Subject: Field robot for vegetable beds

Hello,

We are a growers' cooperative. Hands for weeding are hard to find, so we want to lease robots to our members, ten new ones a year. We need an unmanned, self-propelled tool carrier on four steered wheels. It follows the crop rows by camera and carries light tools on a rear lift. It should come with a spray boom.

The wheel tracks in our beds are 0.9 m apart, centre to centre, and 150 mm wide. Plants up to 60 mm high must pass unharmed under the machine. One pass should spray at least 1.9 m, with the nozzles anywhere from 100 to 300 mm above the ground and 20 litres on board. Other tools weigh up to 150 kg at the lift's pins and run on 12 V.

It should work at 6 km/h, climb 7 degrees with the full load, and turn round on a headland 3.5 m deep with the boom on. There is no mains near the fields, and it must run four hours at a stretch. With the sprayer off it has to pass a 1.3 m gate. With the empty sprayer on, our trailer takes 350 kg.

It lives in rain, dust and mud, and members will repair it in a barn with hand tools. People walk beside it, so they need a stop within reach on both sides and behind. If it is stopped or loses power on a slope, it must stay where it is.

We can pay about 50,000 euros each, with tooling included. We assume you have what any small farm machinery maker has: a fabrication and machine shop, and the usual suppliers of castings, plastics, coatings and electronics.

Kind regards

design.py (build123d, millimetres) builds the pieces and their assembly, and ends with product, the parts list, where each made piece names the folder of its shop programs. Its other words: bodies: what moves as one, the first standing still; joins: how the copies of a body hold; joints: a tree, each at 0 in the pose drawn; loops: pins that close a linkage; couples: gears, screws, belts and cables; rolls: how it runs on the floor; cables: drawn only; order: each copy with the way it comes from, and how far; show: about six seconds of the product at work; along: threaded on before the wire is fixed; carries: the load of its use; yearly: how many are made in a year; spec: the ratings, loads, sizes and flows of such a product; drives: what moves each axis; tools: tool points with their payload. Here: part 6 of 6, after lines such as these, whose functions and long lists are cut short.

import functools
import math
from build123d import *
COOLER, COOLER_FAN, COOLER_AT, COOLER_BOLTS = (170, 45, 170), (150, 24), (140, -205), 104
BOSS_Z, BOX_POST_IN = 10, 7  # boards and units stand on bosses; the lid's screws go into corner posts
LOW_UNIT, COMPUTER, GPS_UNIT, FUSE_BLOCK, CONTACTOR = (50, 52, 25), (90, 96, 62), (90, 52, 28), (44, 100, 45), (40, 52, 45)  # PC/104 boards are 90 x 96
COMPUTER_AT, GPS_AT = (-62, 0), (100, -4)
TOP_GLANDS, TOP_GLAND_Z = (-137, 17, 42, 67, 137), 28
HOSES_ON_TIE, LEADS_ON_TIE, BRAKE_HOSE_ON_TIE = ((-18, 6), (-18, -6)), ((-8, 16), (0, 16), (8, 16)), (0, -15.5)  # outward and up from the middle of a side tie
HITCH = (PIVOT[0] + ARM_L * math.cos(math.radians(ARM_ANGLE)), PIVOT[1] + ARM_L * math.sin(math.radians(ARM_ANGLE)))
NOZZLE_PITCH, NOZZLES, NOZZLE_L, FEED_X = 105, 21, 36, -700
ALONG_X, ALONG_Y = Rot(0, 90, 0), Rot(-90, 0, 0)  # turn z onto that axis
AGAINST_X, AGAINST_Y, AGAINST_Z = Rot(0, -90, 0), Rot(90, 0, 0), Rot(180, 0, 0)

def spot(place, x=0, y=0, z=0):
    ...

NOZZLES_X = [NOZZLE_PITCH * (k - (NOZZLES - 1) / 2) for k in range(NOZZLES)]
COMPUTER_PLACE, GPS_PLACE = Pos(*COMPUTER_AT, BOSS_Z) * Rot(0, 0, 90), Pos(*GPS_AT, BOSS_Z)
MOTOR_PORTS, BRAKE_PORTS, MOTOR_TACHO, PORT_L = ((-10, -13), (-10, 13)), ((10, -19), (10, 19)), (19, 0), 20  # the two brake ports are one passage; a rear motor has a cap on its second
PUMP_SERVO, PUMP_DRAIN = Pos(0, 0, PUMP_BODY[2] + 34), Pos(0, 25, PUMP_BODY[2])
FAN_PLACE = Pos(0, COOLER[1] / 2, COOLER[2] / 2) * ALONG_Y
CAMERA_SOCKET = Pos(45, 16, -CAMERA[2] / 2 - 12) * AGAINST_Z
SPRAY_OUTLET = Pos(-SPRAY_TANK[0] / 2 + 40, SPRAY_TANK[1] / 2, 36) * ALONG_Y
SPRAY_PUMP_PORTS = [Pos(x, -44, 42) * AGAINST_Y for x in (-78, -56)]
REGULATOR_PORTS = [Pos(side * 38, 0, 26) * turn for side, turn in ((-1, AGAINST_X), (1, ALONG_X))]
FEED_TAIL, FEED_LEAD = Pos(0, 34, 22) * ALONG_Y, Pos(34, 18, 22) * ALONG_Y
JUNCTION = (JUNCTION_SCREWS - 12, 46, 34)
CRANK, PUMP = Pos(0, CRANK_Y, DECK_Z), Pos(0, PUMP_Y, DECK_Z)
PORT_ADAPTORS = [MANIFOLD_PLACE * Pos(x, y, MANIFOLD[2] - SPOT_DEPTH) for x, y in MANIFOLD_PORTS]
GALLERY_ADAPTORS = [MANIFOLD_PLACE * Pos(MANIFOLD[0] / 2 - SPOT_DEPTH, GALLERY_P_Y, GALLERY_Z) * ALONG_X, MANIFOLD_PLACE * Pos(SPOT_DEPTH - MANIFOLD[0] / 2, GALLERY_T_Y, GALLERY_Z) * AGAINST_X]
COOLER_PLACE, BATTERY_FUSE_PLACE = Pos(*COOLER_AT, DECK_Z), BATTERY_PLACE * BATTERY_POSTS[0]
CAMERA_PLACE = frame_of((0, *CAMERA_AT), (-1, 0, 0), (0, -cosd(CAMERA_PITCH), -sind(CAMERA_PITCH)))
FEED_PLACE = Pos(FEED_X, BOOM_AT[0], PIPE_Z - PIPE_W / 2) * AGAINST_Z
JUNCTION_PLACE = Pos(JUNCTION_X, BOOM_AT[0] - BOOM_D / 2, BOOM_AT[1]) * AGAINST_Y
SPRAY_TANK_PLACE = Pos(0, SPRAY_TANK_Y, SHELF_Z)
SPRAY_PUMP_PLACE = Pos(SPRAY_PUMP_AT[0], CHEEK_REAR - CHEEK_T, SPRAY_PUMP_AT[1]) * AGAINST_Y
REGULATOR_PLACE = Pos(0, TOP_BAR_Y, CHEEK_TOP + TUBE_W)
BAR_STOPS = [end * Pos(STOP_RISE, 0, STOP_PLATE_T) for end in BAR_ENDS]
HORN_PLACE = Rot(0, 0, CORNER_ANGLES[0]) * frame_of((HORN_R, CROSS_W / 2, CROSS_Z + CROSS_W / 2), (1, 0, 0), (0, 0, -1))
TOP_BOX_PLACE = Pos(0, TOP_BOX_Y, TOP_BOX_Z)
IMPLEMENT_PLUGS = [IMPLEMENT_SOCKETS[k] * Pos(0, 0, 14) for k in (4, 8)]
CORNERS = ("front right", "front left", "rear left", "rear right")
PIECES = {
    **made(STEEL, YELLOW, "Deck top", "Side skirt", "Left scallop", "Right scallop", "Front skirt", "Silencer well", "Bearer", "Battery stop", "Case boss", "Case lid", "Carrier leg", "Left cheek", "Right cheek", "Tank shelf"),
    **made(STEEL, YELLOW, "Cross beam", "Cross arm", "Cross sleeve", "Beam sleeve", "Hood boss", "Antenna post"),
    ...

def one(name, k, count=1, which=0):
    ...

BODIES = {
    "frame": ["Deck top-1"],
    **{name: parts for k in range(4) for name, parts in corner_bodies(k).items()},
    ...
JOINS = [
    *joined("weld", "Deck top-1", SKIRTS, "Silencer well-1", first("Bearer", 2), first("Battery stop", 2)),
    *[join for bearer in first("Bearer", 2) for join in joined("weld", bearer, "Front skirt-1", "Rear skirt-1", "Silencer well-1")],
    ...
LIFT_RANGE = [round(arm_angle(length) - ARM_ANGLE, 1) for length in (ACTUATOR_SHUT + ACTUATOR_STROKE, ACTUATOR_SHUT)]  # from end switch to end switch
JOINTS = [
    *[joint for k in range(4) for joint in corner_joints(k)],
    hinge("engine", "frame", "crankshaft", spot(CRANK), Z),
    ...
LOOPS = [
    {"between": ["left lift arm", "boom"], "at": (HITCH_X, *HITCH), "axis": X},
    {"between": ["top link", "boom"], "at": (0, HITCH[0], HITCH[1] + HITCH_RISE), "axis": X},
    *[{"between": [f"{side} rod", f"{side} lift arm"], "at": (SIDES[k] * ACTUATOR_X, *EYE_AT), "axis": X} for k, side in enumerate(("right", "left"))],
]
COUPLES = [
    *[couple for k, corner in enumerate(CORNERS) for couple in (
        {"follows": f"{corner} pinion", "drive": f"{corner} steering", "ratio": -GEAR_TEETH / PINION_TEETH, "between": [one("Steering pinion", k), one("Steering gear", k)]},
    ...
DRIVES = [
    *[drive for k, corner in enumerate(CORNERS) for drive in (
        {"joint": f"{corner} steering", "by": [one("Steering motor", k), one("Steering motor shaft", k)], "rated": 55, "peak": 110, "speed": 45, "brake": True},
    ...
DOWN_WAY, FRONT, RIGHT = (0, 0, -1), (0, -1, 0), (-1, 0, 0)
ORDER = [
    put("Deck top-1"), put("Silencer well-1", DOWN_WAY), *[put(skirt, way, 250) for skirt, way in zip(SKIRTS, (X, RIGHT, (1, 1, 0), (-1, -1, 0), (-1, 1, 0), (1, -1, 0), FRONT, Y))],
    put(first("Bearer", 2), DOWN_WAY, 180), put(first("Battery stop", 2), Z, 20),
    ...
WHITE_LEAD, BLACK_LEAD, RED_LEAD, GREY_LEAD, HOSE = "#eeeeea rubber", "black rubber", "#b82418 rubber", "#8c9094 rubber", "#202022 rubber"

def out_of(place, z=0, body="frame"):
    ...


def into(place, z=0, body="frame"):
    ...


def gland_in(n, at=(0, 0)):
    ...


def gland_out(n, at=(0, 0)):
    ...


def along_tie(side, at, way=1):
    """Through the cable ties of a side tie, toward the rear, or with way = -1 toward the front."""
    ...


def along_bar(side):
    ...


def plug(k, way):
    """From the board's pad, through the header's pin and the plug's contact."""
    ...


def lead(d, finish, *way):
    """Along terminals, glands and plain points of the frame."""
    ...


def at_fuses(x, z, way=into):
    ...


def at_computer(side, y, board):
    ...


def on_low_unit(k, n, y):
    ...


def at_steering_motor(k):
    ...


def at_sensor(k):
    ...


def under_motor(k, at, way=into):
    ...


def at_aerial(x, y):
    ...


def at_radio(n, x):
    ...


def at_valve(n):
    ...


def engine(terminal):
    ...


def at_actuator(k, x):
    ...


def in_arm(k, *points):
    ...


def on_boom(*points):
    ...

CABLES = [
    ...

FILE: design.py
    *[lead(6, BLACK_LEAD, plug(k, "motor"), in_arm(k, (-364, 22, 530), (-325, -18, 522), (-281, -36, 537)), at_steering_motor(k)) for k in range(4)],
    *[lead(4, WHITE_LEAD, plug(k, "angle"), in_arm(k, (-357, -31, 554), (-265, -60, 546), (-149, -62, 540), (3, -64, 535), (56, -39, 533)), at_sensor(k)) for k in range(4)],
    *[lead(4, WHITE_LEAD, plug(k, "speed"), in_arm(k, (-328, 31, 442), (-241, 71, 382)), under_motor(k, MOTOR_TACHO)) for k in range(4)],
    lead(6, WHITE_LEAD, plug(0, "valve"), (-147, -248, 529), (-158, -347, 543), (-225, -425, 550), (-280, -410, 450), (-139, -430, 405), (-78, -441, 366), at_valve(0)),
    lead(6, WHITE_LEAD, plug(1, "valve"), (191, -175, 537), (169, -242, 535), (149, -333, 561), (181, -404, 555), (215, -429, 493), (190, -431, 433), (106, -437, 392), (68, -442, 357), at_valve(3)),
    lead(6, WHITE_LEAD, plug(2, "valve"), (186, 187, 533), (286, 156, 528), along_tie(1, LEADS_ON_TIE[2], -1), (262, -171, 540), (167, -229, 562), (122, -314, 575), (142, -395, 559), (147, -435, 500), (110, -439, 429), (62, -436, 380), (33, -439, 348), at_valve(2)),
    lead(6, WHITE_LEAD, plug(3, "valve"), (-219, 149, 536), (-272, 143, 517), along_tie(-1, LEADS_ON_TIE[0], -1), (-247, -152, 514), (-148, -207, 509), (-102, -322, 556), (-193, -425, 561), (-216, -441, 460), (-78, -435, 454), (-26, -444, 374), at_valve(1)),
    lead(6, BLACK_LEAD, plug(4, "motor"), (132, -238, 505), into(PUMP * PUMP_SERVO)),
    lead(5, BLACK_LEAD, plug(4, "speed"), (168, -165, 530), (178, -36, 548), into(engine("harness"))),
    lead(4, BLACK_LEAD, plug(4, "valve"), (115, -219, 545), (44, -203, 576), into(HORN_PLACE * Pos(0, 46, 32))),
    lead(4, BLACK_LEAD, out_of(engine("fan")), (176, -127, 424), into(COOLER_PLACE * FAN_PLACE * Pos(66, -66, COOLER_FAN[1]))),
    lead(4, BLACK_LEAD, plug(5, "valve"), (177, 118, 539), into(engine("starter relay"))),
    lead(6, BLACK_LEAD, plug(5, "motor"), (161, 178, 533), (82, 250, 537), (-5, 338, 554), (-97, 429, 571), (-204, 532, 574), at_actuator(0, -9)),
    lead(6, BLACK_LEAD, plug(5, "speed"), (195, 195, 534), (144, 338, 536), (155, 471, 562), (223, 559, 564), at_actuator(1, 9)),
    lead(6, GREY_LEAD, at_fuses(66, 20, out_of), gland_out(16), (-134, 552, 450), (-201, 580, 530), (-246, 593, 549), at_actuator(0, 9)),
    lead(6, GREY_LEAD, at_fuses(-24, 20, out_of), (46, 524, 537), gland_out(17), (103, 549, 449), (185, 577, 527), (238, 591, 552), at_actuator(1, -9)),

    lead(7, WHITE_LEAD, out_of(TOP_BOX_PLACE * Pos(COMPUTER_AT[0] + COMPUTER[1] / 2, 8, BOSS_Z + 8.8 + 15.24) * ALONG_X), gland_out(3), (-41, -398, 418), (-117, -325, 523), (-178, -249, 558), (-256, -176, 554), along_tie(-1, LEADS_ON_TIE[2]), (-264, 169, 531), (-149, 243, 544), (-79, 350, 545), gland_in(11), at_fuses(45, 51)),
    lead(5, WHITE_LEAD, out_of(on_low_unit(0, 0, -6)), (-113, -601, 246), (-102, -603, 267), (-91, -585, 284), gland_out(0), (-90, -438, 302), (-121, -427, 334), gland_in(2), at_computer(-1, 14, 1)),
    lead(5, WHITE_LEAD, out_of(on_low_unit(1, 0, 0)), (62, -604, 256), (79, -595, 278), gland_out(1, (0, 2.2)), (79, -464, 294), (93, -440, 316), (122, -445, 336), gland_in(6), (88, -548, 386), at_computer(1, -10, 3)),
    *[lead(3, GREY_LEAD, out_of(on_low_unit(k, 0, -18)), into(on_low_unit(k, 1, -18))) for k in range(2)],
    lead(4, GREY_LEAD, out_of(TOP_BOX_PLACE * GPS_PLACE * Pos(-GPS_UNIT[0] / 2, -12, 14) * AGAINST_X), at_computer(1, -28, 0)),
    lead(5, BLACK_LEAD, at_aerial(0, -4), (-6, -117, 687), (-6, -234, 598), (4, -340, 507), (37, -423, 397), gland_in(5), into(TOP_BOX_PLACE * GPS_PLACE * Pos(TOP_GLANDS[3] - GPS_AT[0], GPS_UNIT[1] / 2, TOP_GLAND_Z - BOSS_Z) * ALONG_Y)),
    lead(3, BLACK_LEAD, at_aerial(-3, 3), (2, -117, 678), (11, -233, 590), (34, -335, 506), (77, -450, 339), gland_in(1, (-1.7, -2.4)), at_radio(0, 12)),
    lead(3, BLACK_LEAD, at_aerial(3, 3), (10, -117, 678), (22, -230, 592), (43, -336, 505), (83, -449, 340), gland_in(1, (1.7, -2.4)), at_radio(1, -12)),
    lead(7, BLACK_LEAD, out_of(CAMERA_PLACE * CAMERA_SOCKET), (-85, -475, 880), (-150, -435, 765), (-270, -410, 605), (-180, -410, 505), (-105, -395, 430), (-15, -410, 375), gland_in(4), at_computer(1, -10, 0)),

    lead(4, GREY_LEAD, out_of(IMPLEMENT_PLUGS[0] * Pos(2.5, 0), 42), (-154, 684, 607), (-222, 642, 663), (-225, 570, 902), (-264, 566, 984), along_bar(-1), out_of(BAR_STOPS[0], -44)),
    lead(4, GREY_LEAD, out_of(IMPLEMENT_PLUGS[0] * Pos(-2.5, 0), 42), (5, 692, 596), (179, 647, 616), (227, 614, 690), (223, 569, 902), (261, 566, 984), along_bar(1), out_of(BAR_STOPS[1], -44)),
    lead(6, GREY_LEAD, out_of(IMPLEMENT_PLUGS[1], 42), (-79, 754, 572), (-164, 852, 610), (-272, 898, 607), on_boom((-389, 916, 468), (-501, 895, 333)), into(JUNCTION_PLACE * Pos(JUNCTION[0] / 2, -8, 20) * ALONG_X, body="boom")),
    lead(6, GREY_LEAD, out_of(SPRAY_PUMP_PLACE * Pos(62, 0, 42) * ALONG_X), (-1, 725, 614), (-46, 782, 580), (-160, 866, 615), (-274, 901, 613), on_boom((-401, 907, 471), (-506, 887, 356)), into(JUNCTION_PLACE * Pos(JUNCTION[0] / 2, 8, 20) * ALONG_X, body="boom")),
    lead(4, GREY_LEAD, out_of(JUNCTION_PLACE * Pos(34, -JUNCTION[1] / 2, 20) * AGAINST_Y, body="boom"), into(FEED_PLACE * FEED_LEAD, body="boom")),
    lead(13, HOSE, out_of(SPRAY_TANK_PLACE * SPRAY_OUTLET, PORT_L), (-304, 887, 573), into(SPRAY_PUMP_PLACE * SPRAY_PUMP_PORTS[1])),
    lead(13, HOSE, out_of(SPRAY_PUMP_PLACE * SPRAY_PUMP_PORTS[0]), (-282, 933, 577), (-95, 920, 722), (8, 839, 818), (85, 757, 922), (110, 652, 985), into(REGULATOR_PLACE * REGULATOR_PORTS[1])),
    lead(13, HOSE, out_of(REGULATOR_PLACE * REGULATOR_PORTS[0]), (-150, 605, 1014), (-290, 630, 985), (-350, 645, 890), (-325, 675, 795), (-315, 720, 710), on_boom((-385, 830, 460), (-500, 835, 345), (-645, 825, 230)), into(FEED_PLACE * FEED_TAIL, body="boom")),
]


def steered(*angles):
    return {f"{corner} steering": angle for corner, angle in zip(CORNERS, angles)}


product = {
    "name": "Field robot with spray boom",
    "yearly": 10,
    "pieces": PIECES,
    "bodies": BODIES,
    "joins": JOINS,
    "joints": JOINTS,
    "loops": LOOPS,
    "couples": COUPLES,
    "drives": DRIVES,
    # With 150 kg on the pins and a full tank, 53 kg stay on the front wheels and it would rear on a slope of 17 degrees; so laden, the computer keeps it to slopes of 8 degrees, to starts and stops of 1 m/s2, and to 0.2 m/s when it backs up
    "tools": [{"on": "Hitch lug-1", "at": [0, *HITCH], "payload_kg": 150}],
    "rolls": {"along": list(FRONT), "wheels": [[f"{corner} wheel", one("Tyre", k)] for k, corner in enumerate(CORNERS)]},
    "carries": [{"on": ["Spray tank-1"], "newtons": 200}],  # 20 litres
    "cables": CABLES,
    "order": ORDER,
    "show": [
        {"move": {"lift": LIFT_RANGE[0] + 4}, "seconds": 1},  # the boom goes down to the crop
        {"move": {"roll": 900, "engine": -2160}, "seconds": 2},  # along the rows
        {"move": {"lift": LIFT_RANGE[1]}, "seconds": 1},  # up at the headland
        {"move": steered(90, 90, 90, 90), "seconds": 1.2},  # wheels across, for the next rows
        {"move": steered(45, 135, 225, -45), "seconds": 1.2},  # all wheels point the same way round the middle, to turn on the spot
        {"move": {**steered(0, 0, 0, 0), "lift": 0}, "seconds": 1},
    ],
    "spec": {
        "grams": 275000,  # 250 kg, and an estimate of 25 kg for the empty sprayer
        "volts": 12,
        "flows": [
            {"of": "water", "bar": 2, "in": spot(FEED_PLACE * FEED_TAIL, z=-2), "out": spot(FEED_PLACE, NOZZLES_X[-1] - FEED_X, 0, NOZZLE_L - 2), "bore": 2},
            {"of": "oil", "bar": 105, "in": spot(GALLERY_ADAPTORS[0], z=PORT_L - 2), "out": spot(PORT_ADAPTORS[0], z=PORT_L - 2), "bore": 4},
        ],
    },
}
